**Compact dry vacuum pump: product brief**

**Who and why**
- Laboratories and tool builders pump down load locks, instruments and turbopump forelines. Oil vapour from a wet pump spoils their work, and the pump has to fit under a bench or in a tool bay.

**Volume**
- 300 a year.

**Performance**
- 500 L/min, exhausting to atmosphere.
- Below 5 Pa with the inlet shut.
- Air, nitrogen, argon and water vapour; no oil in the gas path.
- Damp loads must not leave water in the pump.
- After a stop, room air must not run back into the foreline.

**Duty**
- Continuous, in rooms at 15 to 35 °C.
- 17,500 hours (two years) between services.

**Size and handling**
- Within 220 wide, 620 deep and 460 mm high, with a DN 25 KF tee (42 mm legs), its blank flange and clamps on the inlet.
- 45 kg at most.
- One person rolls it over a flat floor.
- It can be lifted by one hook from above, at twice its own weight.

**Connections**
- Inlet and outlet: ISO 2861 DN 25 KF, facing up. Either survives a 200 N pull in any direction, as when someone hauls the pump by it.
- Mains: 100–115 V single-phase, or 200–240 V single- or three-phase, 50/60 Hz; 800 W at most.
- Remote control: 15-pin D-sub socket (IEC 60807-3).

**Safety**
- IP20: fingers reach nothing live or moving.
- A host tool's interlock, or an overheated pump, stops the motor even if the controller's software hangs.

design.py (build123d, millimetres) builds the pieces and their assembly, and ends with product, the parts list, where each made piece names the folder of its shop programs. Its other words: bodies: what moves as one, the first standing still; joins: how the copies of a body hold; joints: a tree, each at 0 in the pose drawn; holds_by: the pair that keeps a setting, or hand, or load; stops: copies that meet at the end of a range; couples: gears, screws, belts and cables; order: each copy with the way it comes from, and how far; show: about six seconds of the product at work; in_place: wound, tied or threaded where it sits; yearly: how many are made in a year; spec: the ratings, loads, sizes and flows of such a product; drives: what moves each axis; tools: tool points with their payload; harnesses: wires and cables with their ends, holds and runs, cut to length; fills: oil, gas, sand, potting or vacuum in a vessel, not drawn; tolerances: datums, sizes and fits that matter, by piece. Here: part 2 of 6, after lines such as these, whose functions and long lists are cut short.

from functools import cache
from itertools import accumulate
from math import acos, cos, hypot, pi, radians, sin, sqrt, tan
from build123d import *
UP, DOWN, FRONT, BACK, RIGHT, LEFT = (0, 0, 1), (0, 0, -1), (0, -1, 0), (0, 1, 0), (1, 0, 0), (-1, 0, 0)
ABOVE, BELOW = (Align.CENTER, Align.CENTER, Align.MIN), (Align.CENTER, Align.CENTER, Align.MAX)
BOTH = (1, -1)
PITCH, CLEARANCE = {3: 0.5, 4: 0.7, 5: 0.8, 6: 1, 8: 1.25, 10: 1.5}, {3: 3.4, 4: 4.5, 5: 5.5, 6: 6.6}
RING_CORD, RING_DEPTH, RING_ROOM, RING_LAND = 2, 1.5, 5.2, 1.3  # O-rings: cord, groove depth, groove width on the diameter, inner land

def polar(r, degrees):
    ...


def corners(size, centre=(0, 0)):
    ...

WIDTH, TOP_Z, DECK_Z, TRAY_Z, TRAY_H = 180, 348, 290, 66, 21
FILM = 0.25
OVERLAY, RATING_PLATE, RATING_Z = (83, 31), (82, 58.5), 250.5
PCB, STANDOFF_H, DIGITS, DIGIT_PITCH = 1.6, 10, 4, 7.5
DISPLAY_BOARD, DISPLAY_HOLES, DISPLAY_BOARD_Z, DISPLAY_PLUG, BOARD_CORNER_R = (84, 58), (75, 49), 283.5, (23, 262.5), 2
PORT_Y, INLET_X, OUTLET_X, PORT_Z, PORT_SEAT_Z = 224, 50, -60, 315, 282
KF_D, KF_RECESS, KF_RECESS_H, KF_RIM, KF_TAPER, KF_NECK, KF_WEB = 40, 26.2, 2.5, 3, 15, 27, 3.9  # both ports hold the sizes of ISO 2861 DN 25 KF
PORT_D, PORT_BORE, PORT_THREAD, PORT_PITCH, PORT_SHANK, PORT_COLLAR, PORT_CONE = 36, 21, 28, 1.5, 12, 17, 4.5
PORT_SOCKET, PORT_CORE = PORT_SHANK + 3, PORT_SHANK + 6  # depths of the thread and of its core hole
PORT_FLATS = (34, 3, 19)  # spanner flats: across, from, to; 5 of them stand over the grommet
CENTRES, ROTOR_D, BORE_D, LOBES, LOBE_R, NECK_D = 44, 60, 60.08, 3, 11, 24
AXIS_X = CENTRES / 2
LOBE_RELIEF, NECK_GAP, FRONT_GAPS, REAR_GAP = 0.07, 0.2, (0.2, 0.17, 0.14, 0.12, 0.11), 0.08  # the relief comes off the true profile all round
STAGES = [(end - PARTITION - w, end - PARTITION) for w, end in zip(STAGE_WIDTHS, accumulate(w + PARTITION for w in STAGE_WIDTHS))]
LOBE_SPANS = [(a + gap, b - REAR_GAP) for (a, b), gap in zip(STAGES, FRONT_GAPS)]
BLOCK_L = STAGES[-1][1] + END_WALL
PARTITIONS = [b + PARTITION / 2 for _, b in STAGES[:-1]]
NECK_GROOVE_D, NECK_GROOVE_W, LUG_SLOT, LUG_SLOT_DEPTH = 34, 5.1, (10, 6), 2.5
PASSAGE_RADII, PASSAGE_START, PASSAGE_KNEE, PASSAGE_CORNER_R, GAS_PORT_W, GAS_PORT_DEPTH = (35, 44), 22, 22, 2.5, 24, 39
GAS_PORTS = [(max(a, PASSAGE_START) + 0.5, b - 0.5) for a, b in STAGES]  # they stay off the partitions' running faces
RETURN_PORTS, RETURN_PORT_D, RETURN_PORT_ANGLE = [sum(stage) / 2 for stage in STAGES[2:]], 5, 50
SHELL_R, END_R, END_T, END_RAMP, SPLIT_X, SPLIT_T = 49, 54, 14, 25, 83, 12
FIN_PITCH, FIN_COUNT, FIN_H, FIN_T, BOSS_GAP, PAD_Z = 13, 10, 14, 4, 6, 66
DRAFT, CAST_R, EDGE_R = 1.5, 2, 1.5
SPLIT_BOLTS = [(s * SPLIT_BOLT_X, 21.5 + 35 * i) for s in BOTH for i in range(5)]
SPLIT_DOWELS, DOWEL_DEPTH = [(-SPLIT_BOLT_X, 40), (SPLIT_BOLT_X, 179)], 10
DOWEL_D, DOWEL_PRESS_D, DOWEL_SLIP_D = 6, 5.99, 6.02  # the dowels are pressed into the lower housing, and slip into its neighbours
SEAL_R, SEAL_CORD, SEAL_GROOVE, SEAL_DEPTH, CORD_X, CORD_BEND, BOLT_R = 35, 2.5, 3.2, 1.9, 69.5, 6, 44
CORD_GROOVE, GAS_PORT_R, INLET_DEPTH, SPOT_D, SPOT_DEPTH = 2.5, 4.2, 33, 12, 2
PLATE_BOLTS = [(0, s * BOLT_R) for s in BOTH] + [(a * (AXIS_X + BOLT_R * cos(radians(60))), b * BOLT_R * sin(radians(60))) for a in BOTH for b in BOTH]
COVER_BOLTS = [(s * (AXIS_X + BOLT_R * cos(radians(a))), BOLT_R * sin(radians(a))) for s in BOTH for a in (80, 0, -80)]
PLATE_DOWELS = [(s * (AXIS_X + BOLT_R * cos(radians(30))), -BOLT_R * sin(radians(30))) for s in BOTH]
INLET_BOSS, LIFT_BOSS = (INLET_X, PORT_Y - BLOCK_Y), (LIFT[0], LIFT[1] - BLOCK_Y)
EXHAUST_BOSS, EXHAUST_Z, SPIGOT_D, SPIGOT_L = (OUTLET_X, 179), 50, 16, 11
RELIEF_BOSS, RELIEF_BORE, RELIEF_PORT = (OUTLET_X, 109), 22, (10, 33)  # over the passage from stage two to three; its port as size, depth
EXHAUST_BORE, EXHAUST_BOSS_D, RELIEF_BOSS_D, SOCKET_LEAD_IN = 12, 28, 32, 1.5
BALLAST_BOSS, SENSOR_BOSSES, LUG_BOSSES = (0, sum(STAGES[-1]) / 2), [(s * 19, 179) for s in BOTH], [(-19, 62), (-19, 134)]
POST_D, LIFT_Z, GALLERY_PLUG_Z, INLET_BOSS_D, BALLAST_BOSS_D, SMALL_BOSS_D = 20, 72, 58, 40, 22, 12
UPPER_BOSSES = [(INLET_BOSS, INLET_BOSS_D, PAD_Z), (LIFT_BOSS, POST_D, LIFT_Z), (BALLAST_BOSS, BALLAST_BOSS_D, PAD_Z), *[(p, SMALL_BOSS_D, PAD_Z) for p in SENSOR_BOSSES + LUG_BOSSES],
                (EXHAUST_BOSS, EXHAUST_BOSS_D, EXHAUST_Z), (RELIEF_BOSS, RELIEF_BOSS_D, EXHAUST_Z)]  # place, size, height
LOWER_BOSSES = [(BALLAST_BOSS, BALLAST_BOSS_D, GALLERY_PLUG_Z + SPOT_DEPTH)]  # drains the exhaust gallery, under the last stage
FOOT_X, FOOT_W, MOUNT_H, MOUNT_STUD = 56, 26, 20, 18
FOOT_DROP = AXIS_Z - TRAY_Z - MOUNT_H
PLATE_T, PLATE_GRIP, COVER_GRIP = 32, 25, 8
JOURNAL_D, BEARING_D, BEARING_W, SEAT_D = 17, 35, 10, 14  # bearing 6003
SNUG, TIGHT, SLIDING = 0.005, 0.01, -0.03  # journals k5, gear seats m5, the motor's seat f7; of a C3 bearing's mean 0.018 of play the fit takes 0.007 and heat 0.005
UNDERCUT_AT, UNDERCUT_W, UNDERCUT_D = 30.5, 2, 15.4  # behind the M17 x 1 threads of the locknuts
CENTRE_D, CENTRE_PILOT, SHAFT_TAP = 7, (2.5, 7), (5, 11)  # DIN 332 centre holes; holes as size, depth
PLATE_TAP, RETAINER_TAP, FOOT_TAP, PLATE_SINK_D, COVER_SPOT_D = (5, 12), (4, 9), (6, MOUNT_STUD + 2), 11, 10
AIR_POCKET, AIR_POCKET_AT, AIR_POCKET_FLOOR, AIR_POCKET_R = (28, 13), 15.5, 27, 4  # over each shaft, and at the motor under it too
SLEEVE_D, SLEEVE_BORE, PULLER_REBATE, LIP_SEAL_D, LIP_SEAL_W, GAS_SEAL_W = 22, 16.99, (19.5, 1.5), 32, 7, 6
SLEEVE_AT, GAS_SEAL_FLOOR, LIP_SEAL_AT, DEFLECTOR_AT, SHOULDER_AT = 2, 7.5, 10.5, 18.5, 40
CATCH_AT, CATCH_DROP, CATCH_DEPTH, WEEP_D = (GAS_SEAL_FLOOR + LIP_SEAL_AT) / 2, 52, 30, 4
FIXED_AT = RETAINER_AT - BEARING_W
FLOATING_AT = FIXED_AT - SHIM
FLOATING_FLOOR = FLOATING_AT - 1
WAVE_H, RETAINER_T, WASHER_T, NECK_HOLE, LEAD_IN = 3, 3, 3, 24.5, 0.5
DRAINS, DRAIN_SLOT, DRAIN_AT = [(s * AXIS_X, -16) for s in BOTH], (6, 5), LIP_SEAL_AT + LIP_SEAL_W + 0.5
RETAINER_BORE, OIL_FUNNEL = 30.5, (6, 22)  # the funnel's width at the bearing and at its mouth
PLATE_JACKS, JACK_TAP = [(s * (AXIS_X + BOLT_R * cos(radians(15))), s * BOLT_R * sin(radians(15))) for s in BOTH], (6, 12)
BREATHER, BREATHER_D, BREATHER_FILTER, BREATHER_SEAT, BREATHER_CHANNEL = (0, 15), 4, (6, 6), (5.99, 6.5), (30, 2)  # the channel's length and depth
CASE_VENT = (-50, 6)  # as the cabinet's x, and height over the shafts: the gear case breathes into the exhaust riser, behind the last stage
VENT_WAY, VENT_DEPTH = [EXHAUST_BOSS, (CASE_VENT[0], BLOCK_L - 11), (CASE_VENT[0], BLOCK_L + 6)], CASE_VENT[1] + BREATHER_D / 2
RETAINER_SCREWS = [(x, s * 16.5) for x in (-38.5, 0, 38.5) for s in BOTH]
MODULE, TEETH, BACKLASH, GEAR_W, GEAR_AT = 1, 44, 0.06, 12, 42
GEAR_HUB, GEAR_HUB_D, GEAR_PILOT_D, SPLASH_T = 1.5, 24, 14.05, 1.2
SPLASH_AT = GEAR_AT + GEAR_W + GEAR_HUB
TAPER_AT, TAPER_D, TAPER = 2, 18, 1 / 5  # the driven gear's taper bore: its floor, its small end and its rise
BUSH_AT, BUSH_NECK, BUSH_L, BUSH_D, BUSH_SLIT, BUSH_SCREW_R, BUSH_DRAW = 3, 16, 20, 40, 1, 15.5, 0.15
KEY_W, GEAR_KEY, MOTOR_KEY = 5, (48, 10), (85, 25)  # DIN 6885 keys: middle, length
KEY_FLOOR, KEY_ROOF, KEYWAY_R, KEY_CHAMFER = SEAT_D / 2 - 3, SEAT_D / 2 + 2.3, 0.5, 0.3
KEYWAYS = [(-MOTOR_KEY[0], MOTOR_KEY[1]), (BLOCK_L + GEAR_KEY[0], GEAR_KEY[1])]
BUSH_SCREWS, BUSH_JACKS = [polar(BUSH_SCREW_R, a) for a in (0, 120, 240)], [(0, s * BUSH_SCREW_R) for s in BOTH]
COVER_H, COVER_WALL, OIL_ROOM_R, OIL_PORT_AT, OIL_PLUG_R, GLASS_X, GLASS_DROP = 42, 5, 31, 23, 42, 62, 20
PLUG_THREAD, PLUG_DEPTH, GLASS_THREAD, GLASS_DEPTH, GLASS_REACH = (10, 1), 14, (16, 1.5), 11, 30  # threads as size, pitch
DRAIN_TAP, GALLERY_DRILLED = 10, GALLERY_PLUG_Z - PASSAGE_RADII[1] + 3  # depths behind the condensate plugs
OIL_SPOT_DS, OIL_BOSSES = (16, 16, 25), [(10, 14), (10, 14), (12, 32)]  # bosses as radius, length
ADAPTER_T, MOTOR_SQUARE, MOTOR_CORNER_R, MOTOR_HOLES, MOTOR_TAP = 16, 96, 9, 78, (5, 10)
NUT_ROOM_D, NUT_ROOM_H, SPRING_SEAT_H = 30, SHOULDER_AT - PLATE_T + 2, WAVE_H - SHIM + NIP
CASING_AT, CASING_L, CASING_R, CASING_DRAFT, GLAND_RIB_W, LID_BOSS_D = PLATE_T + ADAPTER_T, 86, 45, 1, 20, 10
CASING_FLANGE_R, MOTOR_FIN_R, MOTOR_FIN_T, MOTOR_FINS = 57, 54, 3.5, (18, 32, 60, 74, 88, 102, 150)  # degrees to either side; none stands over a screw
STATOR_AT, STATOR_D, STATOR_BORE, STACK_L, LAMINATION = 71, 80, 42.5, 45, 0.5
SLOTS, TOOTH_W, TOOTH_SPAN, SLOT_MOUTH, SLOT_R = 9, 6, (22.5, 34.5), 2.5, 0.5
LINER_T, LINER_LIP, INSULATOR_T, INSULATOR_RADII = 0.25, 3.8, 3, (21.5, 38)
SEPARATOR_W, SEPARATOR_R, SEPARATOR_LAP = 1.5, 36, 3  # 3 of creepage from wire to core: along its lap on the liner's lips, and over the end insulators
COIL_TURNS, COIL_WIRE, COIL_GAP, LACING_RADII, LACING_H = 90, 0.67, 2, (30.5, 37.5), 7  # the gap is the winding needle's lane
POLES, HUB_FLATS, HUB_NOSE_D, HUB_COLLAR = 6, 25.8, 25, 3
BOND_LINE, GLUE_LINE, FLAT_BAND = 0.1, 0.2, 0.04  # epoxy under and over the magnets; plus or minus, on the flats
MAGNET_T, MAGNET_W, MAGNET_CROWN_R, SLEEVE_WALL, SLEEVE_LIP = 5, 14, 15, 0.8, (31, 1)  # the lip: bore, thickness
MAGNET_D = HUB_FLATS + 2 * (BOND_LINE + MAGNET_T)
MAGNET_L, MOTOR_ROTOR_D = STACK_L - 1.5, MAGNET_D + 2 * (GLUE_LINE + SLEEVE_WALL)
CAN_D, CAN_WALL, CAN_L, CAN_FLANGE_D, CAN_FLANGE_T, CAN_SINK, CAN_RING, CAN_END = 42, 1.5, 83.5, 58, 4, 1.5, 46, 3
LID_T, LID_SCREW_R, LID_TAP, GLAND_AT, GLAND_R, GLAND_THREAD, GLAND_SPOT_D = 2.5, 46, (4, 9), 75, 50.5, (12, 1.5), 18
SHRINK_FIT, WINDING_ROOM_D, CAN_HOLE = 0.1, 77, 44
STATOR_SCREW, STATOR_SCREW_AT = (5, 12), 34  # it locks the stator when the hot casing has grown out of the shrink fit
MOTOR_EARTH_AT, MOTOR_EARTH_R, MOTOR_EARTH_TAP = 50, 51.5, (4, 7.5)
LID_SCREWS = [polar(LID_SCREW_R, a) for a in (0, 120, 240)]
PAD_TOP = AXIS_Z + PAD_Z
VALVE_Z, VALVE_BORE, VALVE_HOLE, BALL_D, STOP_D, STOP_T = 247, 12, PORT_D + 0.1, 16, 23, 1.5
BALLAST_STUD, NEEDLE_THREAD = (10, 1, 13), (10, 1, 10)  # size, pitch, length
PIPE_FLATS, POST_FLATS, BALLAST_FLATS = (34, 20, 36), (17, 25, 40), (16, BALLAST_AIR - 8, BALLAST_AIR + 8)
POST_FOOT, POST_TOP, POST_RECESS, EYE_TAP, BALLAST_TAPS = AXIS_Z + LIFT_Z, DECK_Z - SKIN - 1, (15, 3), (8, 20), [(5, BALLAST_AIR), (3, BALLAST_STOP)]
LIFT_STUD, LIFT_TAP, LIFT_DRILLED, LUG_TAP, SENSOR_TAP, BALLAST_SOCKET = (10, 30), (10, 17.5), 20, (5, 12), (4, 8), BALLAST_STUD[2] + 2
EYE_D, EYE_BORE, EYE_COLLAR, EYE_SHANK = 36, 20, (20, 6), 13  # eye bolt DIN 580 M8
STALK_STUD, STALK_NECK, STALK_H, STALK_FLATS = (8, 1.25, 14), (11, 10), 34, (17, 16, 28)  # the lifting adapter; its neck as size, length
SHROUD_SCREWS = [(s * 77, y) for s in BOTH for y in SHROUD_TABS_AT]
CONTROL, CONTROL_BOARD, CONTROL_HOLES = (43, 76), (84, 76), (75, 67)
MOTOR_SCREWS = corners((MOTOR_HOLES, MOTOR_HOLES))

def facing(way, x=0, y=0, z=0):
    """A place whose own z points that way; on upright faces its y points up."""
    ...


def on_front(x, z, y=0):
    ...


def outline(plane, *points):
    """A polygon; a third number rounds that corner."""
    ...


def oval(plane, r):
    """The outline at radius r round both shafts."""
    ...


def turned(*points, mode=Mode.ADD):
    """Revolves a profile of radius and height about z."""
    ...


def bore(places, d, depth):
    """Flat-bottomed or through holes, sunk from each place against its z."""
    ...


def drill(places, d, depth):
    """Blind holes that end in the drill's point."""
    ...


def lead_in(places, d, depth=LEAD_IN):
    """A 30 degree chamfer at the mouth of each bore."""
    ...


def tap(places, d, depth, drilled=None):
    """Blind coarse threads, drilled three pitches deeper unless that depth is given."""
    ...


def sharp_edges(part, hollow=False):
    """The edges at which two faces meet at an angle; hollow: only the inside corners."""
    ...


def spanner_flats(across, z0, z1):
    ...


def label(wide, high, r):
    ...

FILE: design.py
def make_rating_plate():
    return label(*RATING_PLATE, 0.5)


def make_remote_label():
    return label(39, 11, 1.5)


def make_voltage_label():
    return label(29, 19, 1.5)


def make_port_label():
    return label(30, 9, 1)


def make_lift_label():
    return label(26, 26, 0.5)


def make_hood_label():
    return label(50, 30, 1)


def make_haul_label():
    """Forbids hauling the pump sideways by its ports: it tips at 70 N"""
    return label(60, 18, 1)


def make_hazard_label():
    side, r = 35.5, 2.5
    with BuildPart() as film:
        extrude(outline(Plane.XY, (-side / 2, 0, r), (side / 2, 0, r), (0, side * sin(radians(60)), r)), FILM)
    return film.part


def board(size, holes):
    with BuildPart() as pcb:
        with BuildSketch():
            RectangleRounded(*size, BOARD_CORNER_R)
        extrude(amount=PCB)
        bore([(*p, PCB) for p in corners(holes)], 3.2, PCB)
    return pcb.part


def make_display_board():
    """Drives the hour display and both lamps, and reads the keys"""
    return board(DISPLAY_BOARD, DISPLAY_HOLES)


def make_control_board():
    """Controller, hour memory, alarm latch, fan switch and isolated remote signals"""
    return board(CONTROL_BOARD, CONTROL_HOLES)


# ---- Pump block

@cache
def gas_passages():
    """The cored rooms round the chambers: each leads from under one stage to the top of the next."""
    inner, outer = PASSAGE_RADII
    spans = [(max(a, PASSAGE_START), b) for a, b in STAGES]
    (a0, b0), (a5, b5), out = spans[0], spans[-1], EXHAUST_BOSS[1]
    with BuildPart() as rooms:
        for (a, b), (c, d) in zip(spans, spans[1:]):
            extrude(outline(Plane.YZ, (a, -SHELL_R), (b, -SHELL_R), (b, -PASSAGE_KNEE, 8), (d, PASSAGE_KNEE, 8), (d, SHELL_R), (c, SHELL_R),
                            (c, PASSAGE_KNEE, 8), (a, -PASSAGE_KNEE, 8)), SPLIT_X, both=True)
        # The inlet gallery comes from the right; the exhaust gallery rises on the left, and ends at the last return port on the right.
        extrude(outline(Plane.YZ.offset(-GAS_PORT_W / 2), (a0, 26), (b0, 26), (b0, SHELL_R), (a0, SHELL_R)), SPLIT_X)
        extrude(outline(Plane.YZ.offset(GAS_PORT_W / 2), (a5, -SHELL_R), (b5, -SHELL_R), (b5, -PASSAGE_KNEE - 4, 8), (out + 5, -6, 8), (out + 5, 7),
                        (out - 5, 7), (out - 5, 0, 8), (a5, -PASSAGE_KNEE + 3, 8)), -SPLIT_X)
        extrude(outline(Plane.YZ, (a5, -SHELL_R), (b5, -SHELL_R), (b5, 4 - PASSAGE_KNEE), (a5, 4 - PASSAGE_KNEE)), SPLIT_X)
        extrude(oval(Plane.XZ, outer), -BLOCK_L, mode=Mode.INTERSECT)
        extrude(oval(Plane.XZ, inner), -BLOCK_L, mode=Mode.SUBTRACT)
    return [room.fillet(PASSAGE_CORNER_R, sharp_edges(room)) for room in rooms.solids().sort_by(Axis.Y)]


def fin_spans(x, bosses):
    """The lengths of the fin at x; it stops short of the bosses, so that the air gets round them."""
    ends = [END_T / 2]
    for (across, y), d, _ in sorted(bosses, key=lambda boss: boss[0][1]):
        reach = (d + FIN_T) / 2 + BOSS_GAP
        if abs(x - across) < reach:
            ends += [max(y - s * sqrt(reach ** 2 - (x - across) ** 2), ends[-1]) for s in BOTH]
    return [(a, b) for a, b in zip(ends[::2], [*ends[1::2], BLOCK_L - END_T / 2]) if b - a > FIN_H]


def housing_fins(bosses):
    fins = []
    for i in range(FIN_COUNT):
        x = (i - (FIN_COUNT - 1) / 2) * FIN_PITCH
        tip = sqrt(SHELL_R ** 2 - max(abs(x) - AXIS_X, 0) ** 2) + FIN_H
        for a, b in fin_spans(x, bosses):
            with BuildPart() as fin:
                with BuildSketch(Plane((x, (a + b) / 2, 0))):
                    SlotOverall(b - a, FIN_T + 2 * tip * tan(radians(DRAFT)), rotation=90)
                extrude(amount=tip, taper=DRAFT)
                fillet(fin.edges().group_by(Axis.Z)[-1], EDGE_R)
            fins.append(fin.part)
    return fins


def housing_boss(place, d, top):
    with BuildPart() as boss, Locations(place):
        Cone(d / 2 + top * tan(radians(DRAFT)), d / 2, top, rotation=(0, 0, 180), align=ABOVE)
    return boss.part


def housing_shell(side):
    """The outside of one half, above (1) or below (-1) the shafts: shell with thick ends, split flange, fins and bosses."""
    ramp = END_T + (END_R - SHELL_R) / tan(radians(END_RAMP))
    front = [(0, 0), (0, END_R), (END_T, END_R, 6), (ramp, SHELL_R, 6)]
    profile, bosses = front + [(BLOCK_L - y, *rest) for y, *rest in front[::-1]], UPPER_BOSSES if side > 0 else LOWER_BOSSES
    with BuildPart() as shell:
        extrude(outline(Plane.YZ, *profile), AXIS_X, both=True)
        for s in BOTH:
            revolve(outline(Plane.YZ.offset(s * AXIS_X), *profile), Axis((s * AXIS_X, 0, 0), (0, s, 0)), 90)
        with BuildPart() as flange:
            with BuildSketch(Plane((0, BLOCK_L / 2, 0))):
                RectangleRounded(2 * SPLIT_X, BLOCK_L - END_T, 2 * EDGE_R)
            extrude(amount=SPLIT_T + SPOT_DEPTH, taper=DRAFT)
            fillet(flange.edges().group_by(Axis.Z)[-1], EDGE_R)
        fillet(sharp_edges(shell.part, hollow=True), CAST_R + 1)
        add([*housing_fins(bosses), *(housing_boss(*boss) for boss in bosses)])
        fillet(sharp_edges(shell.part, hollow=True), CAST_R)
    return shell.part if side > 0 else shell.part.rotate(Axis.Y, 180)


def housing_rooms(side):
    """A block with five chambers, the shafts' bores through the partitions with the neck rings' grooves, a port for each chamber, and the holes that both halves have."""
    with Locations((0, BLOCK_L / 2, 0)):
        Box(WIDTH, BLOCK_L + 2 * END_T, WIDTH)
    for a, b in STAGES:
        bore([on_front(s * AXIS_X, 0, a) for s in BOTH], BORE_D, b - a)
    for a, b in GAS_PORTS:
        port = [(s * GAS_PORT_W / 2, y, GAS_PORT_R) for s, y in ((-1, a), (1, a), (1, b), (-1, b))]
        extrude(outline(Plane.XY, *port), side * GAS_PORT_DEPTH, mode=Mode.SUBTRACT)
    bore([on_front(s * AXIS_X, 0) for s in BOTH], NECK_D, BLOCK_L)
    bore([on_front(s * AXIS_X, 0, y - NECK_GROOVE_W / 2) for s in BOTH for y in PARTITIONS], NECK_GROOVE_D, NECK_GROOVE_W)
    with BuildSketch() as slots, Locations(*[(0, y) for y in PARTITIONS]):
        SlotCenterToCenter(*LUG_SLOT)
    extrude(slots.sketch, side * LUG_SLOT_DEPTH, mode=Mode.SUBTRACT)
    bore([facing(DOWN if side > 0 else UP, *p) for p in SHROUD_SCREWS], 4, SPLIT_T + SPOT_DEPTH + 1)
    bore([facing(DOWN if side > 0 else UP, *p) for p in SPLIT_DOWELS], DOWEL_SLIP_D if side > 0 else DOWEL_PRESS_D, SPLIT_T + SPOT_DEPTH + 1)
    tap([facing(way, x, y, z) for way, y in ((FRONT, 0), (BACK, BLOCK_L)) for x, z in PLATE_BOLTS if z * side > 0], 6, 12)


def cast_faces(side):
    """Trims the block to the cored passages and the outside."""
    add(gas_passages(), mode=Mode.SUBTRACT)
    add(housing_shell(side), mode=Mode.INTERSECT)


def cord_corners(side):
    """The split seal runs outside the passages, and turns in at both ends to meet the end rings; a bead of fluorosilicone sealant fills the groove at these four joints."""
    end = side * (AXIS_X + SEAL_R)
    return [(end, 0), (end, 4), (side * CORD_X, 14), (side * CORD_X, BLOCK_L - 14), (end, BLOCK_L - 4), (end, BLOCK_L)]


def cord_path(side):
    with BuildLine() as path:
        FilletPolyline(*cord_corners(side), radius=CORD_BEND)
    return path.wire()


def make_upper_housing():
    with BuildPart() as housing:
        housing_rooms(1)
        bore([(*p, SPLIT_T) for p in SPLIT_BOLTS], CLEARANCE[6], SPLIT_T)
        bore([facing(DOWN, *p, SPLIT_T) for p in SPLIT_BOLTS], SPOT_D, SPLIT_T)
        for d, depth in ((PORT_THREAD + RING_ROOM, RING_DEPTH), (PORT_THREAD, PORT_SOCKET), (PORT_THREAD - PORT_PITCH, INLET_DEPTH)):
            bore([(*INLET_BOSS, PAD_Z)], d, depth)
        size, pitch, _ = BALLAST_STUD
        for d, depth in ((size + RING_ROOM, RING_DEPTH), (size, BALLAST_SOCKET), (size - pitch, PAD_Z - PASSAGE_RADII[1])):
            bore([(*BALLAST_BOSS, PAD_Z)], d, depth)
        for boss, d, depth in ((EXHAUST_BOSS, SPIGOT_D, SPIGOT_L + 2), (RELIEF_BOSS, RELIEF_BORE, SPIGOT_L)):
            bore([(*boss, EXHAUST_Z)], d, depth)
            lead_in([(*boss, EXHAUST_Z)], d, SOCKET_LEAD_IN)
        bore([(*EXHAUST_BOSS, EXHAUST_Z)], EXHAUST_BORE, EXHAUST_Z)
        with BuildSketch():  # the gear case's vent, inside the split seal
            for a, b in zip(VENT_WAY, VENT_WAY[1:]):
                SlotCenterPoint((Vector(a) + Vector(b)) / 2, b, BREATHER_D)
        extrude(amount=VENT_DEPTH, mode=Mode.SUBTRACT)
        drill([(*RELIEF_BOSS, EXHAUST_Z)], *RELIEF_PORT)
        tap([(*LIFT_BOSS, LIFT_Z)], *LIFT_TAP, LIFT_DRILLED)
        tap([(*p, PAD_Z) for p in LUG_BOSSES], *LUG_TAP)
        tap([(*p, PAD_Z) for p in SENSOR_BOSSES], *SENSOR_TAP)
        cast_faces(1)
    return housing.part


def return_ports():
    """Each place lies in a chamber's wall and looks at its shaft."""
    return [Location((s * AXIS_X, y, 0), (0, s * (RETURN_PORT_ANGLE - 90), 0)) * Pos(0, 0, -BORE_D / 2) for s in BOTH for y in RETURN_PORTS]


def make_lower_housing():
    size, pitch = PLUG_THREAD
    with BuildPart() as housing:
        housing_rooms(-1)
        bore([(*BALLAST_BOSS, -GALLERY_PLUG_Z)], OIL_SPOT_DS[0], SPOT_DEPTH + 1)
        bore([facing(DOWN, *BALLAST_BOSS, -GALLERY_PLUG_Z)], size, DRAIN_TAP)
        drill([facing(DOWN, *BALLAST_BOSS, -GALLERY_PLUG_Z)], size - pitch, GALLERY_DRILLED)
        bore([place * Pos(0, 0, 1) for place in return_ports()], RETURN_PORT_D, PASSAGE_RADII[0] - BORE_D / 2 + 2)
        bore(SPLIT_BOLTS, 6, SPLIT_T + SPOT_DEPTH + 1)
        bore([facing(way, x, y, z) for way, y in ((FRONT, 0), (BACK, BLOCK_L)) for x, z in PLATE_DOWELS], DOWEL_PRESS_D, DOWEL_DEPTH)
        for s in BOTH:
            with BuildSketch(Plane(on_front(s * (AXIS_X + SEAL_R), 0))):
                Rectangle(CORD_GROOVE, 2 * RING_DEPTH)
            sweep(path=cord_path(s), mode=Mode.SUBTRACT)
        cast_faces(-1)
    return housing.part


def lobe_profile(plane):
    """Three round lobes; each hollow is the envelope of the other rotor's lobe, all less the running gap."""
    reach, step = ROTOR_D / 2 - LOBE_R, 360 / LOBES
    hollow = []
    for i in range(-10, 11):
        turn = step / 4 * i / 10
        centre = Vector(polar(CENTRES, turn)) - Vector(polar(reach, 2 * turn))
        hollow.append(centre + (Vector(polar(AXIS_X, turn)) - centre).normalized() * (LOBE_R + LOBE_RELIEF))
    with BuildSketch(plane) as sketch:
        with BuildLine():
            for k in range(LOBES):
                flank = [p.rotate(Axis.Z, (k + 0.5) * step) for p in hollow]
                ThreePointArc(hollow[-1].rotate(Axis.Z, (k - 0.5) * step), polar(ROTOR_D / 2 - LOBE_RELIEF, k * step), flank[0])
                Spline(*flank)
        make_face()
    return sketch.sketch


def shaft_end(face, way, long, fit):
    """The profile from an end face of the housing outward: neck, journal, relief, M17 x 1 thread, and a seat if the shaft goes on."""
    neck, journal, crest, relief, seat = NECK_D / 2 - NECK_GAP, (JOURNAL_D + SNUG) / 2, JOURNAL_D / 2, UNDERCUT_D / 2, (SEAT_D + fit) / 2
    points = [(neck, SLEEVE_AT - 0.3), (neck - 0.3, SLEEVE_AT), (journal, SLEEVE_AT), (journal, UNDERCUT_AT - 0.3), (journal - 0.3, UNDERCUT_AT), (relief, UNDERCUT_AT),
              (relief, UNDERCUT_AT + UNDERCUT_W), (crest, UNDERCUT_AT + UNDERCUT_W), (crest, SHOULDER_AT - 0.6), (crest - 0.6, SHOULDER_AT)]
    if long > SHOULDER_AT:
        points += [(seat, SHOULDER_AT), (seat, long - LEAD_IN), (seat - LEAD_IN, long)]
    return [(r, face + way * out) for r, out in (*points, (CENTRE_D / 2, long), (0, long - CENTRE_D / 2 / tan(radians(30))))]


def rotor(front, rear):
    """A shaft with its five rotors, along z from the housing's front face; gives the places of its two ends."""
    turned(*shaft_end(0, -1, front, SLIDING)[::-1], *shaft_end(BLOCK_L, 1, rear, TIGHT))
    for a, b in LOBE_SPANS:
        extrude(lobe_profile(Plane.XY.offset(a)), b - a)
    return [facing(DOWN, z=-front), facing(UP, z=BLOCK_L + rear)]


def make_drive_rotor():
    with BuildPart() as shaft:
        ends = rotor(STATOR_AT + STACK_L - 0.5, SPLASH_AT + SPLASH_T - 0.2)
        tap(ends, *SHAFT_TAP)
        for z, length in KEYWAYS:
            with BuildSketch(Plane(facing(BACK, 0, KEY_FLOOR, z))):
                SlotOverall(length, KEY_W, rotation=90)
            extrude(amount=KEY_W, mode=Mode.SUBTRACT)
    return shaft.part


def make_driven_rotor():
    with BuildPart() as shaft:
        ends = rotor(SHOULDER_AT, GEAR_AT + BUSH_L)
        drill(ends, *CENTRE_PILOT)
    return shaft.part


def plate_plan():
    """The outline of a side plate at the rotors' face, with its legs as they are cast."""
    with BuildSketch() as plan:
        SlotCenterToCenter(CENTRES, 2 * END_R)
        with Locations(*[(s * FOOT_X, 0) for s in BOTH]):
            Rectangle(FOOT_W, FOOT_DROP + 3, align=(Align.CENTER, Align.MAX))
        fillet([v for v in plan.vertices() if -END_R + 0.1 < v.Y < -1], 5)
    return plan.sketch


def air_pockets(sides):
    """Cored into a side plate's rim: the cooling air in them keeps the chambers' heat from the seals and bearings."""
    with BuildPart() as pockets:
        with Locations(*[facing((0, side, 0), s * AXIS_X, side * AIR_POCKET_FLOOR, AIR_POCKET_AT) for side in sides for s in BOTH]):
            Box(*AIR_POCKET, END_R - AIR_POCKET_FLOOR + 2 * AIR_POCKET_R, align=ABOVE)
        fillet(pockets.edges(), AIR_POCKET_R)
    return pockets.part


def bearing_plate(seat_from, pocketed):
    """Closes the housing, carries the seals and two bearings, and stands on two legs; two screws in its own threads jack it off. z = 0 faces the rotors."""
    extrude(plate_plan(), PLATE_T, taper=1)
    split(bisect_by=Plane.XZ.offset(FOOT_DROP), keep=Keep.BOTTOM)
    add(air_pockets(pocketed), mode=Mode.SUBTRACT)
    shafts = [(s * AXIS_X, 0, PLATE_T) for s in BOTH]
    for d, floor in ((NECK_HOLE, 0), (LIP_SEAL_D, LIP_SEAL_AT), (BEARING_D, seat_from)):
        bore(shafts, d, PLATE_T - floor)
    for d, mouth in ((BEARING_D, PLATE_T), (LIP_SEAL_D, seat_from)):
        lead_in([(s * AXIS_X, 0, mouth) for s in BOTH], d)
    with BuildSketch(Plane.XY, Plane.XY.offset(PLATE_T - SEAL_DEPTH)) as grooves:
        SlotCenterToCenter(CENTRES, 2 * SEAL_R + SEAL_GROOVE)
        SlotCenterToCenter(CENTRES, 2 * SEAL_R - SEAL_GROOVE, mode=Mode.SUBTRACT)
    extrude(grooves.sketch, SEAL_DEPTH, mode=Mode.SUBTRACT)
    bore([(*p, PLATE_T) for p in PLATE_BOLTS], CLEARANCE[6], PLATE_T)
    bore([(*p, PLATE_T) for p in PLATE_BOLTS], PLATE_SINK_D, PLATE_T - PLATE_GRIP)
    bore([(*p, PLATE_T) for p in PLATE_DOWELS], DOWEL_SLIP_D, PLATE_T)
    bore([(*p, PLATE_T) for p in PLATE_JACKS], JACK_TAP[0], PLATE_T)
    drill([(*p, PLATE_T) for p in PLATE_JACKS], CLEARANCE[JACK_TAP[0]], PLATE_T - JACK_TAP[1])
    tap([(*p, PLATE_T) for p in COVER_BOLTS], *PLATE_TAP)
    tap([facing(FRONT, s * FOOT_X, -FOOT_DROP, PLATE_T / 2) for s in BOTH], *FOOT_TAP)


def oil_drains(z):
    """Oil thrown off by the deflectors runs under the bearings to the sump; the slots end short of the oil seals."""
    with BuildSketch(Plane.XY.offset(z)) as slots:
        with Locations(*DRAINS):
            SlotCenterToCenter(*DRAIN_SLOT, rotation=90)
    return slots.sketch


def make_motor_side_plate():
    """A filtered breather joins the can to the first stage's inlet side, so that no pressure stands on the lips or blows through the bearings."""
    with BuildPart() as plate:
        bearing_plate(FLOATING_FLOOR, BOTH)
        bore([(*BREATHER, PLATE_T)], BREATHER_D, PLATE_T)
        drill([(*BREATHER, PLATE_T)], *BREATHER_SEAT)
    return plate.part


def make_gear_side_plate():
    """The gear case breathes through a mist filter, which the retainer shields from the splash. The plate's x points to the cabinet's left."""
    (size, pitch), vent = PLUG_THREAD, [(-CASE_VENT[0], CASE_VENT[1], PLATE_T)]
    catches = [on_front(s * AXIS_X, CATCH_AT, -CATCH_DROP) for s in BOTH]
    with BuildPart() as plate:
        bearing_plate(FIXED_AT, [1])
        gas_seals = [facing(DOWN, s * AXIS_X) for s in BOTH]
        bore(gas_seals, LIP_SEAL_D, GAS_SEAL_FLOOR)
        lead_in(gas_seals, LIP_SEAL_D)
        tap([(*p, PLATE_T) for p in RETAINER_SCREWS], *RETAINER_TAP)
        extrude(oil_drains(DRAIN_AT), PLATE_T, mode=Mode.SUBTRACT)
        bore(vent, BREATHER_D, PLATE_T)
        drill(vent, *BREATHER_SEAT)
        bore([place * Pos(0, 0, SPOT_DEPTH) for place in catches], OIL_SPOT_DS[0], SPOT_DEPTH)
        bore(catches, size, DRAIN_TAP)
        drill(catches, size - pitch, CATCH_DEPTH)
        bore(catches, WEEP_D, CATCH_DROP)
    return plate.part


def ring(inside, outside, high):
    with BuildPart() as piece:
        Cylinder(outside / 2, high, align=ABOVE)
        Hole(inside / 2)
    return piece.part

def make_seal_sleeve():
    """The hardened track of a lip seal, pressed on the journal; the lip slides on over the taper at its outer end, and a puller hooks into the rebate at the other."""
    r, out, high, (rebate, deep) = SLEEVE_BORE / 2, SLEEVE_D / 2, DEFLECTOR_AT - SLEEVE_AT, PULLER_REBATE
    with BuildPart() as sleeve:
        turned((r, LEAD_IN), (r + LEAD_IN, 0), (rebate / 2, 0), (rebate / 2, deep), (out, deep), (out, high - 1.5), (out - LEAD_IN, high), (r, high))
    return sleeve.part


def make_deflector():
    r, high = (JOURNAL_D + 0.1) / 2, FLOATING_AT - DEFLECTOR_AT
    with BuildPart() as deflector:
        turned((r, 0), (15, 0), (15, 1), (SLEEVE_D / 2, 2), (SLEEVE_D / 2, high), (r, high))
    return deflector.part


def make_bearing_retainer():
    """Bears on the outer rings alone. A funnel over each bearing gathers the oil that the gears throw on the wall, and leads it behind the locknut to the balls."""
    rim, (throat, mouth) = OIL_ROOM_R - 2, OIL_FUNNEL
    side = [(throat / 2, 0), (throat / 2, BEARING_D / 2, 2), (mouth / 2, rim + 1)]
    with BuildPart() as retainer:
        extrude(oval(Plane.XY, rim), RETAINER_T)
        bore([(s * AXIS_X, 0, RETAINER_T) for s in BOTH], RETAINER_BORE, RETAINER_T)
        for s in BOTH:
            extrude(outline(Plane((s * AXIS_X, 0, 0), x_dir=RIGHT), *side, *[(-x, *rest) for x, *rest in side[::-1]]), RETAINER_T, mode=Mode.SUBTRACT)
        bore([(*p, RETAINER_T) for p in RETAINER_SCREWS], 4.5, RETAINER_T)
        extrude(oil_drains(0), RETAINER_T, mode=Mode.SUBTRACT)
    return retainer.part


def gear_teeth():
    """Involute spur teeth at 20 degrees."""
    pitch_r = MODULE * TEETH / 2
    root, tip, base = pitch_r - 1.25 * MODULE, pitch_r + MODULE, pitch_r * cos(radians(20))

    def half(r):
        roll = acos(base / r)
        return ((pi * MODULE - BACKLASH) / 4 / pitch_r + tan(radians(20)) - radians(20) - tan(roll) + roll) * 180 / pi

    with BuildSketch() as sketch:
        with BuildLine():
            for k in range(TEETH):
                a = 360 * k / TEETH
                for s in BOTH:
                    ThreePointArc(*[polar(r, a + s * half(r)) for r in (root, pitch_r, tip)])
                ThreePointArc(polar(tip, a - half(tip)), polar(tip, a), polar(tip, a + half(tip)))
                ThreePointArc(polar(root, a + half(root)), polar(root, a + 180 / TEETH), polar(root, a + 360 / TEETH - half(root)))
        make_face()
    return sketch.sketch


def keyway(top):
    with BuildSketch() as section:
        RectangleRounded(KEY_W, KEY_ROOF, KEYWAY_R, align=(Align.CENTER, Align.MIN))
    extrude(section.sketch, top, both=True, mode=Mode.SUBTRACT)


def gear_blank(bore_r, *outer_side):
    """Trims the teeth to the turned blank, whose hub seats on the shaft's shoulder; the profile goes on from the rim to the bore."""
    seat, hub, tip = SHOULDER_AT - GEAR_AT, GEAR_HUB_D / 2, MODULE * (TEETH / 2 + 1)
    extrude(gear_teeth(), 2 * GEAR_W, both=True)
    turned((bore_r, seat + 0.3), (bore_r + 0.3, seat), (hub, seat), (hub, 0, 1), (tip - 0.5, 0), (tip + 0.5, 1), (tip + 0.5, GEAR_W - 1), (tip - 0.5, GEAR_W),
           *outer_side, mode=Mode.INTERSECT)


def make_drive_gear():
    r, hub, top = SEAT_D / 2, GEAR_HUB_D / 2, GEAR_W + GEAR_HUB
    with BuildPart() as gear:
        gear_blank(r, (hub, GEAR_W, 1), (hub, top), (r, top))
        keyway(top)
    return gear.part


def taper_radius(z):
    return (TAPER_D + TAPER * (z - TAPER_AT)) / 2


def make_driven_gear():
    """Turns on its short pilot bore while the lobes are timed; the taper bush then locks it."""
    r = GEAR_PILOT_D / 2
    with BuildPart() as gear:
        gear_blank(r, (taper_radius(GEAR_W), GEAR_W), (taper_radius(TAPER_AT), TAPER_AT), (r, TAPER_AT))
        bore([(*p, GEAR_W) for p in BUSH_SCREWS], 4, GEAR_W)
    return gear.part


def make_taper_bush():
    """Slit; its three screws at 1.2 N m wedge it between gear and shaft to hold 11 N m, and two in its own threads jack it out. Heights are the driven gear's."""
    r, rim = SEAT_D / 2, BUSH_D / 2
    with BuildPart() as bush:
        turned((r, BUSH_AT + 0.3), (r + 0.3, BUSH_AT), (taper_radius(BUSH_AT + BUSH_DRAW), BUSH_AT), (taper_radius(BUSH_NECK + BUSH_DRAW), BUSH_NECK),
               (rim - 0.3, BUSH_NECK), (rim, BUSH_NECK + 0.3), (rim, BUSH_L), (r, BUSH_L))
        bore([(*p, BUSH_L) for p in BUSH_SCREWS], CLEARANCE[4], BUSH_L - BUSH_NECK)
        bore([(*p, BUSH_L) for p in BUSH_JACKS], 4, BUSH_L - BUSH_NECK)
        Box(BUSH_D, BUSH_SLIT, BUSH_L, align=(Align.MAX, Align.CENTER, Align.MIN), mode=Mode.SUBTRACT)
    return bush.part


def make_splash_disc():
    return ring(SEAT_D + 0.2, 52, SPLASH_T)


def make_end_washer():
    r = CLEARANCE[SHAFT_TAP[0]] / 2
    with BuildPart() as washer:
        turned((r, 0), (11, 0), (11, WASHER_T - 1), (10, WASHER_T), (r, WASHER_T))
    return washer.part


def oil_ports(out=0):
    """The seats of the filler, the drain and the sight glass; the gear cover's x points to the cabinet's left."""
    return [facing(BACK, 0, OIL_PLUG_R + out, OIL_PORT_AT), facing(FRONT, 0, -OIL_PLUG_R - out, OIL_PORT_AT), facing(LEFT, -GLASS_X - out, -GLASS_DROP, OIL_PORT_AT)]


def gear_cover_shell(stock=0):
    """Dome, flange, and three bosses that run down to the flange; stock is added under the joint face."""
    flange, drop = COVER_GRIP + SPOT_DEPTH, OIL_PORT_AT - COVER_GRIP / 2
    with BuildPart() as shell:
        extrude(oval(Plane.XY, OIL_ROOM_R + 6), COVER_H, taper=2)
        fillet(shell.edges().group_by(Axis.Z)[-1], 8)
        for place, (r, long) in zip(oil_ports(SPOT_DEPTH), OIL_BOSSES):
            foot = (r + drop * sin(radians(DRAFT))) / cos(radians(DRAFT))
            with BuildSketch(Plane(place * Rot(-DRAFT, 0, 0))):
                with BuildLine():
                    crown = CenterArc((0, 0), r, DRAFT, 180 - 2 * DRAFT)
                    Polyline(crown @ 1, (-foot, -drop), (foot, -drop), crown @ 0)
                make_face()
            extrude(amount=-long)
        fillet([e for e in sharp_edges(shell.part, hollow=True) if e.center().Z > COVER_GRIP], CAST_R + 0.5)
        with BuildSketch(Plane.XY.offset(-stock)) as plan:
            SlotCenterToCenter(CENTRES, 2 * END_R - 1)
            with Locations((16 - GLASS_X, -GLASS_DROP)):  # a lobe under the sight glass
                Circle(28)
            fillet([v for v in plan.vertices() if v.Y < -1 and v.X < -AXIS_X - 1 and abs(hypot(v.X + AXIS_X, v.Y) - END_R + 0.5) < 0.01], 10)
        extrude(amount=flange + stock, taper=2)
        fillet([e for e in shell.edges() if abs(e.center().Z - flange) < 0.01], CAST_R)
    return shell.part


def oil_room():
    with BuildPart() as room:
        extrude(oval(Plane.XY, OIL_ROOM_R), COVER_H - COVER_WALL, taper=2)
        fillet(room.edges().group_by(Axis.Z)[-1], 3)
    return room.part


def make_gear_cover():
    """Holds the oil."""
    *plugs, glass = oil_ports()
    with BuildPart() as cover:
        add(gear_cover_shell())
        add(oil_room(), mode=Mode.SUBTRACT)
        for place, d in zip(oil_ports(SPOT_DEPTH + 1), OIL_SPOT_DS):
            bore([place], d, SPOT_DEPTH + 1)
        bore(plugs, PLUG_THREAD[0], PLUG_DEPTH)
        bore([glass], GLASS_THREAD[0], GLASS_DEPTH)
        bore([glass], GLASS_THREAD[0] - GLASS_THREAD[1], GLASS_REACH)
        bore([(*p, COVER_GRIP) for p in COVER_BOLTS], CLEARANCE[5], COVER_GRIP)
        bore([facing(DOWN, *p, COVER_GRIP) for p in COVER_BOLTS], COVER_SPOT_D, 4)
    return cover.part


def make_motor_flange():
    """Closes the greased bearings, seats their wave springs and carries the can and the motor; two dowels centre it on the side plate."""
    with BuildPart() as flange:
        with BuildSketch() as plan:
            SlotCenterToCenter(CENTRES, 2 * END_R - 1)
            with Locations((AXIS_X, 0)):
                RectangleRounded(MOTOR_SQUARE, MOTOR_SQUARE, MOTOR_CORNER_R)
            fillet([v for v in plan.vertices() if v.X > AXIS_X + 1 and abs(v.Y) > 1 and hypot(v.X - AXIS_X, v.Y) < END_R], 10)
        extrude(amount=ADAPTER_T)
        shafts = [facing(DOWN, s * AXIS_X) for s in BOTH]
        bore(shafts, BEARING_D, SPRING_SEAT_H)
        lead_in(shafts, BEARING_D)
        with BuildSketch(), Locations(BREATHER):
            SlotCenterToCenter(BREATHER_CHANNEL[0], BREATHER_D)
        extrude(amount=BREATHER_CHANNEL[1], mode=Mode.SUBTRACT)
        bore([(*p, ADAPTER_T) for p in PLATE_DOWELS], DOWEL_PRESS_D, ADAPTER_T)
        bore(shafts, NUT_ROOM_D, NUT_ROOM_H)
        bore(shafts[:1], NUT_ROOM_D, ADAPTER_T)
        bore([(AXIS_X, 0, ADAPTER_T)], CAN_FLANGE_D, CAN_SINK)
        with BuildSketch(Plane((AXIS_X, 0, ADAPTER_T - CAN_SINK))):
            Circle((CAN_RING + RING_ROOM) / 2)
            Circle(CAN_RING / 2, mode=Mode.SUBTRACT)
        extrude(amount=-RING_DEPTH, mode=Mode.SUBTRACT)
        bore([(*p, ADAPTER_T) for p in COVER_BOLTS], CLEARANCE[5], ADAPTER_T)
        bore([(*p, ADAPTER_T) for p in COVER_BOLTS], COVER_SPOT_D, ADAPTER_T - COVER_GRIP)
        tap([(AXIS_X + x, y, ADAPTER_T) for x, y in MOTOR_SCREWS], *MOTOR_TAP)
    return flange.part


def make_motor_can():
    """Parts the rotor, in vacuum, from the stator, in air; its flange centres the casing."""
    inner, outer, rim = CAN_D / 2 - CAN_WALL, CAN_D / 2, CAN_FLANGE_D / 2 - 0.05
    with BuildPart() as can:
        turned((inner, LEAD_IN), (inner + LEAD_IN, 0), (rim - 0.3, 0), (rim, 0.3), (rim, CAN_FLANGE_T), (outer, CAN_FLANGE_T, 0.8), (outer, CAN_L, 2), (0, CAN_L),
               (0, CAN_L - CAN_END), (inner, CAN_L - CAN_END, 0.8))
    return can.part


def motor_casing_shell():
    """The barrel on its four-eared flange, with fins, the lid's bosses and a wide rib for the cable gland."""
    lean, flange = CASING_L * tan(radians(CASING_DRAFT)), COVER_GRIP + SPOT_DEPTH
    with BuildPart() as shell:
        with BuildSketch() as section:
            Circle(CASING_R + lean)
            for angle, wide in (*[(s * a, MOTOR_FIN_T) for a in MOTOR_FINS for s in BOTH], (180, GLAND_RIB_W)):
                RectangleRounded(MOTOR_FIN_R, wide + 2 * lean, 1.2 + lean, rotation=angle, align=(Align.MIN, Align.CENTER))
            with Locations(*LID_SCREWS):
                Circle(LID_BOSS_D / 2 + lean)
            fillet([v for v in section.vertices() if abs(hypot(v.X, v.Y) - CASING_R - lean) < 0.01], CAST_R)
        extrude(amount=CASING_L)
        draft(shell.faces().filter_by(Plane.XY, reverse=True), Plane.XY, CASING_DRAFT)
        with BuildSketch() as plan:
            RectangleRounded(MOTOR_SQUARE, MOTOR_SQUARE, MOTOR_CORNER_R)
            Circle(CASING_FLANGE_R)
            fillet([v for v in plan.vertices() if abs(v.Y) > 1 and abs(hypot(v.X, v.Y) - CASING_FLANGE_R) < 0.01], 6)
        extrude(amount=flange, taper=2)
        fillet([e for e in shell.edges() if abs(e.center().Z - flange) < 0.01 and hypot(e.center().X, e.center().Y) < MOTOR_FIN_R + CAST_R], CAST_R)
    return shell.part


def motor_casing_bore():
    """The profile from the can's register, through the floor, to the stator's shrink-fit seat."""
    register, room, seat, shoulder = CAN_FLANGE_D / 2, WINDING_ROOM_D / 2, (STATOR_D - SHRINK_FIT) / 2, STATOR_AT - CASING_AT
    return [(register + 0.3, 0), (register, 0.3), (register, CAN_FLANGE_T - CAN_SINK), (CAN_HOLE / 2, CAN_FLANGE_T - CAN_SINK), (CAN_HOLE / 2, COVER_GRIP),
            (room, COVER_GRIP), (room, shoulder), (seat, shoulder), (seat, CASING_L - 1.5), (seat + LEAD_IN, CASING_L)]


def make_motor_casing():
    with BuildPart() as casing:
        add(motor_casing_shell())
        turned((0, 0), *motor_casing_bore(), (0, CASING_L), mode=Mode.SUBTRACT)
        bore([(*p, COVER_GRIP) for p in MOTOR_SCREWS], CLEARANCE[5], COVER_GRIP)
        bore([facing(DOWN, *p, COVER_GRIP) for p in MOTOR_SCREWS], COVER_SPOT_D, SPOT_DEPTH)
        tap([(*p, CASING_L) for p in LID_SCREWS], *LID_TAP)
        bore([facing(RIGHT, -GLAND_R, 0, GLAND_AT)], GLAND_SPOT_D, 3)
        bore([facing(LEFT, -GLAND_R, 0, GLAND_AT)], GLAND_THREAD[0], GLAND_R - WINDING_ROOM_D / 2)
        bore([facing(RIGHT, -MOTOR_EARTH_R, 0, MOTOR_EARTH_AT)], SPOT_D, 3)
        tap([facing(LEFT, -MOTOR_EARTH_R, 0, MOTOR_EARTH_AT)], *MOTOR_EARTH_TAP)
        bore([facing(LEFT, -MOTOR_FIN_R, 0, STATOR_SCREW_AT)], STATOR_SCREW[0], MOTOR_FIN_R - WINDING_ROOM_D / 2)
    return casing.part


def make_motor_lid():
    with BuildPart() as lid:
        with BuildSketch() as plan:
            Circle(CASING_R)
            with Locations(*LID_SCREWS):
                Circle(6)
            fillet([v for v in plan.vertices() if abs(hypot(v.X, v.Y) - CASING_R) < 0.01], 3)
        extrude(amount=LID_T)
        bore([(*p, LID_T) for p in LID_SCREWS], 4.5, LID_T)
    return lid.part


def slot_outline(inset, r):
    """The room between two teeth, about x and less this much all round, with corners of radius r."""
    half, flank = 180 / SLOTS, TOOTH_W / 2 + inset
    shoe, root = TOOTH_SPAN[0] + inset, TOOTH_SPAN[1] - inset
    side = [tuple(Vector(u, -flank).rotate(Axis.Z, half))[:2] for u in (root, shoe)]
    return outline(Plane.XY, (root / cos(radians(half)), 0, r), *[(x, y, r) for x, y in side], (shoe / cos(radians(half)), 0), *[(x, -y, r) for x, y in side[::-1]])


def lamination(inner, outer):
    """A ring of teeth; a slot faces the cable gland."""
    slot = slot_outline(0, SLOT_R)
    with BuildSketch() as sketch:
        Circle(outer)
        Circle(inner, mode=Mode.SUBTRACT)
        with PolarLocations(0, SLOTS, start_angle=180):
            add(slot, mode=Mode.SUBTRACT)
            Rectangle(sum(TOOTH_SPAN) / 2, SLOT_MOUTH, align=(Align.MIN, Align.CENTER), mode=Mode.SUBTRACT)
    return sketch.sketch


def make_stator_core():
    with BuildPart() as core:
        extrude(lamination(STATOR_BORE / 2, STATOR_D / 2), STACK_L)
    return core.part


def make_end_insulator():
    """Keeps the wire off the teeth's ends."""
    with BuildPart() as insulator:
        extrude(lamination(*INSULATOR_RADII), INSULATOR_T)
    return insulator.part


def make_slot_liner():
    """Lines a slot through both end insulators; its lips lie under the teeth's shoes."""
    lips = [tuple(Vector(TOOTH_SPAN[0] + u, -s * (TOOTH_W / 2 + LINER_LIP)).rotate(Axis.Z, s * 180 / SLOTS))[:2] for s, u in ((-1, -1), (-1, 1), (1, 1), (1, -1))]
    long = STACK_L + 2 * INSULATOR_T
    with BuildPart() as liner:
        extrude(slot_outline(0, SLOT_R), long)
        for room in (slot_outline(LINER_T, SLOT_R - LINER_T), outline(Plane.XY, *lips)):
            extrude(room, long, mode=Mode.SUBTRACT)
    return liner.part


def make_phase_separator():
    """A hairpin of paper, pushed into the needle's lane after winding: it parts the two coils, and its feet lap the liner's lips and shut the slot's mouth."""
    half, toe = 180 / SLOTS, TOOTH_W / 2 + LINER_LIP - SEPARATOR_LAP

    def face(inset):
        u, y = TOOTH_SPAN[0] + 2 * LINER_T - inset, SEPARATOR_W / 2 - inset
        side = [tuple(Vector(u, -toe).rotate(Axis.Z, half))[:2], ((u - y * sin(radians(half))) / cos(radians(half)), y, LINER_T + inset), (SEPARATOR_R - inset, y, 2 * LINER_T - inset)]
        return [(x, -y, *r) for x, y, *r in side] + side[::-1]

    with BuildPart() as separator:
        extrude(outline(Plane.XY, *face(0), *face(LINER_T)[::-1]), STACK_L + 2 * INSULATOR_T)
    return separator.part


def coil_build(u):
    """How thick a coil lies on its tooth at this distance from the axis."""
    return u * tan(pi / SLOTS) - (COIL_GAP + TOOTH_W) / 2 - LINER_T


def make_stator_winding():
    """A coil on each tooth, three in series to a phase; their links and the star point are laced in a ring at the front."""
    eye = (TOOTH_W + 2 * LINER_T, STACK_L + 2 * INSULATOR_T)
    (inner, outer), head = LACING_RADII, STACK_L + INSULATOR_T
    with BuildPart() as coil:
        for u in (TOOTH_SPAN[0] + SLOT_R, TOOTH_SPAN[1] - SLOT_R):
            with BuildSketch(Plane(facing(RIGHT, u, 0, STACK_L / 2))):
                RectangleRounded(*(side + 2 * coil_build(u) for side in eye), coil_build(u))
        loft(ruled=True)
        with Locations((0, 0, STACK_L / 2)):
            Box(STATOR_D, *eye, mode=Mode.SUBTRACT)
    with BuildPart() as winding:
        turned(*[(r, head + z, 1.5) for r, z in ((inner, 1), (outer, 1), (outer, LACING_H), (inner, LACING_H))])
        with PolarLocations(0, SLOTS):
            add(coil.part)
    return winding.part


def magnet_hub_blank():
    """Its nose seats on the shaft's shoulder; the collar is drilled to balance the rotor."""
    r, nose, collar, seat, foot = SEAT_D / 2, HUB_NOSE_D / 2, MOTOR_ROTOR_D / 2, HUB_FLATS / 2 / cos(pi / POLES) + 0.5, SHOULDER_AT - STATOR_AT
    with BuildPart() as blank:
        turned((r, foot + 0.3), (r + 0.3, foot), (nose - 0.5, foot), (nose, foot + 0.5), (nose, -HUB_COLLAR, 1), (collar - 0.5, -HUB_COLLAR), (collar, 0.5 - HUB_COLLAR),
               (collar, 0), (seat, 0), (seat, STACK_L), (r, STACK_L))
    return blank.part


def make_magnet_hub():
    """Carries a magnet on each flat, and leads their flux from pole to pole."""
    with BuildPart() as hub:
        add(magnet_hub_blank())
        with BuildSketch():
            Circle(MAGNET_D / 2)
            RegularPolygon(HUB_FLATS / 2, POLES, major_radius=False, rotation=180 / POLES, mode=Mode.SUBTRACT)
        extrude(amount=STACK_L, mode=Mode.SUBTRACT)
        keyway(STACK_L)
    return hub.part


def make_magnet_sleeve():
    """Cages the magnets against the hub's collar."""
    inner, outer, (lip_d, lip_t) = MAGNET_D / 2 + GLUE_LINE, MOTOR_ROTOR_D / 2, SLEEVE_LIP
    with BuildPart() as sleeve:
        turned((inner, LEAD_IN), (inner + 0.2, 0), (outer, 0), (outer, STACK_L - LEAD_IN), (outer - LEAD_IN, STACK_L), (lip_d / 2, STACK_L),
               (lip_d / 2, STACK_L - lip_t), (inner, STACK_L - lip_t))
    return sleeve.part


# ---- Ports, silencer and valves

def stud(d, pitch, long, land=0):
    """The profile of a turned thread below z = 0, from its tip to the shoulder: chamfer, crest, relief, and a land inside an O-ring"""
    r, root, relief = d / 2, d / 2 - 0.8 * pitch, land + 2 * pitch
    return (root, -long), (r, r - root - long), (r, -relief), (root, -relief), (root, -land), *[(r, -land), (r, 0)] * bool(land)


def port_shank():
    """The profile of an M28 x 1.5 shank, from the bore to the shoulder's rim"""
    return (PORT_BORE / 2, -PORT_SHANK), *stud(PORT_THREAD, PORT_PITCH, PORT_SHANK, RING_LAND), (PORT_D / 2 - 0.3, 0), (PORT_D / 2, 0.3)


def port_socket(top):
    """The profile of the socket for that shank, with the recess of its O-ring, from the rim to the core hole's floor"""
    r, recess, core = PORT_THREAD / 2, (PORT_THREAD + RING_ROOM) / 2, (PORT_THREAD - PORT_PITCH) / 2
    return ((PORT_D / 2, top - 0.3), (PORT_D / 2 - 0.3, top), (recess, top), (recess, top - RING_DEPTH), (r, top - RING_DEPTH), (r, top - PORT_SOCKET),
            (core, top - PORT_SOCKET), (core, top - PORT_CORE))


def kf_rim(face, neck):
    """The profile of an ISO 2861 DN 25 KF flange, from its neck to the floor of its centring recess."""
    rise = (KF_D - neck) / 2 * tan(radians(KF_TAPER))
    return (neck / 2, face - KF_RIM - rise), (KF_D / 2, face - KF_RIM), (KF_D / 2, face), (KF_RECESS / 2, face), (KF_RECESS / 2, face - KF_RECESS_H)


def make_port_flange():
    high, r = PORT_Z - PORT_SEAT_Z, PORT_BORE / 2
    with BuildPart() as port:
        turned(*port_shank(), (PORT_D / 2, PORT_COLLAR), (KF_NECK / 2, PORT_COLLAR + PORT_CONE), *kf_rim(high, KF_NECK), (r, high - KF_RECESS_H))
        spanner_flats(*PORT_FLATS)
        bore([facing(DOWN, z=-PORT_SHANK)], STOP_D, STOP_T)  # seat of the ball stop
    return port.part


def make_inlet_pipe():
    """Rises from the first stage to the inlet flange; its foot is thread-locked"""
    high = PORT_SEAT_Z - PAD_TOP
    with BuildPart() as pipe:
        turned(*port_shank(), *port_socket(high), (PORT_BORE / 2, high - PORT_CORE))
        spanner_flats(*PIPE_FLATS)
    return pipe.part


def make_lifting_post():
    """The lifting adapter seats on the floor of its recess, in place of the deck's plug; the pump hangs from it at 11 degrees.

    750 N at that slant put 18 N m on the post's foot, which its locked stud, at 20 N m, keeps shut to 30"""
    r, high = POST_D / 2, POST_TOP - POST_FOOT
    with BuildPart() as post:
        turned((0, 0), (r - 0.5, 0), (r, 0.5), (r, high - 0.5), (r - 0.5, high), (0, high))
        tap([facing(DOWN)], *LIFT_TAP)
        spanner_flats(*POST_FLATS)
        bore([(0, 0, high)], *POST_RECESS)
        tap([(0, 0, high)], *EYE_TAP)
    return post.part


def make_lifting_adapter():
    """Its neck passes the deck and seats on the post at z = 0; its head seats the eye bolt's whole collar, above the inlet flange.

    750 N bend the neck to 70 MPa with 9 N m"""
    (neck, long), head = STALK_NECK, EYE_COLLAR[0] / 2
    with BuildPart() as adapter:
        turned((0, -STALK_STUD[2]), *stud(*STALK_STUD), (neck / 2, 0), (neck / 2, long, 1.5), (head - 1, long), (head, long + 1), (head, STALK_H - 0.3), (head - 0.3, STALK_H), (0, STALK_H))
        spanner_flats(*STALK_FLATS)
        tap([(0, 0, STALK_H)], EYE_TAP[0], EYE_SHANK + 2)
    return adapter.part
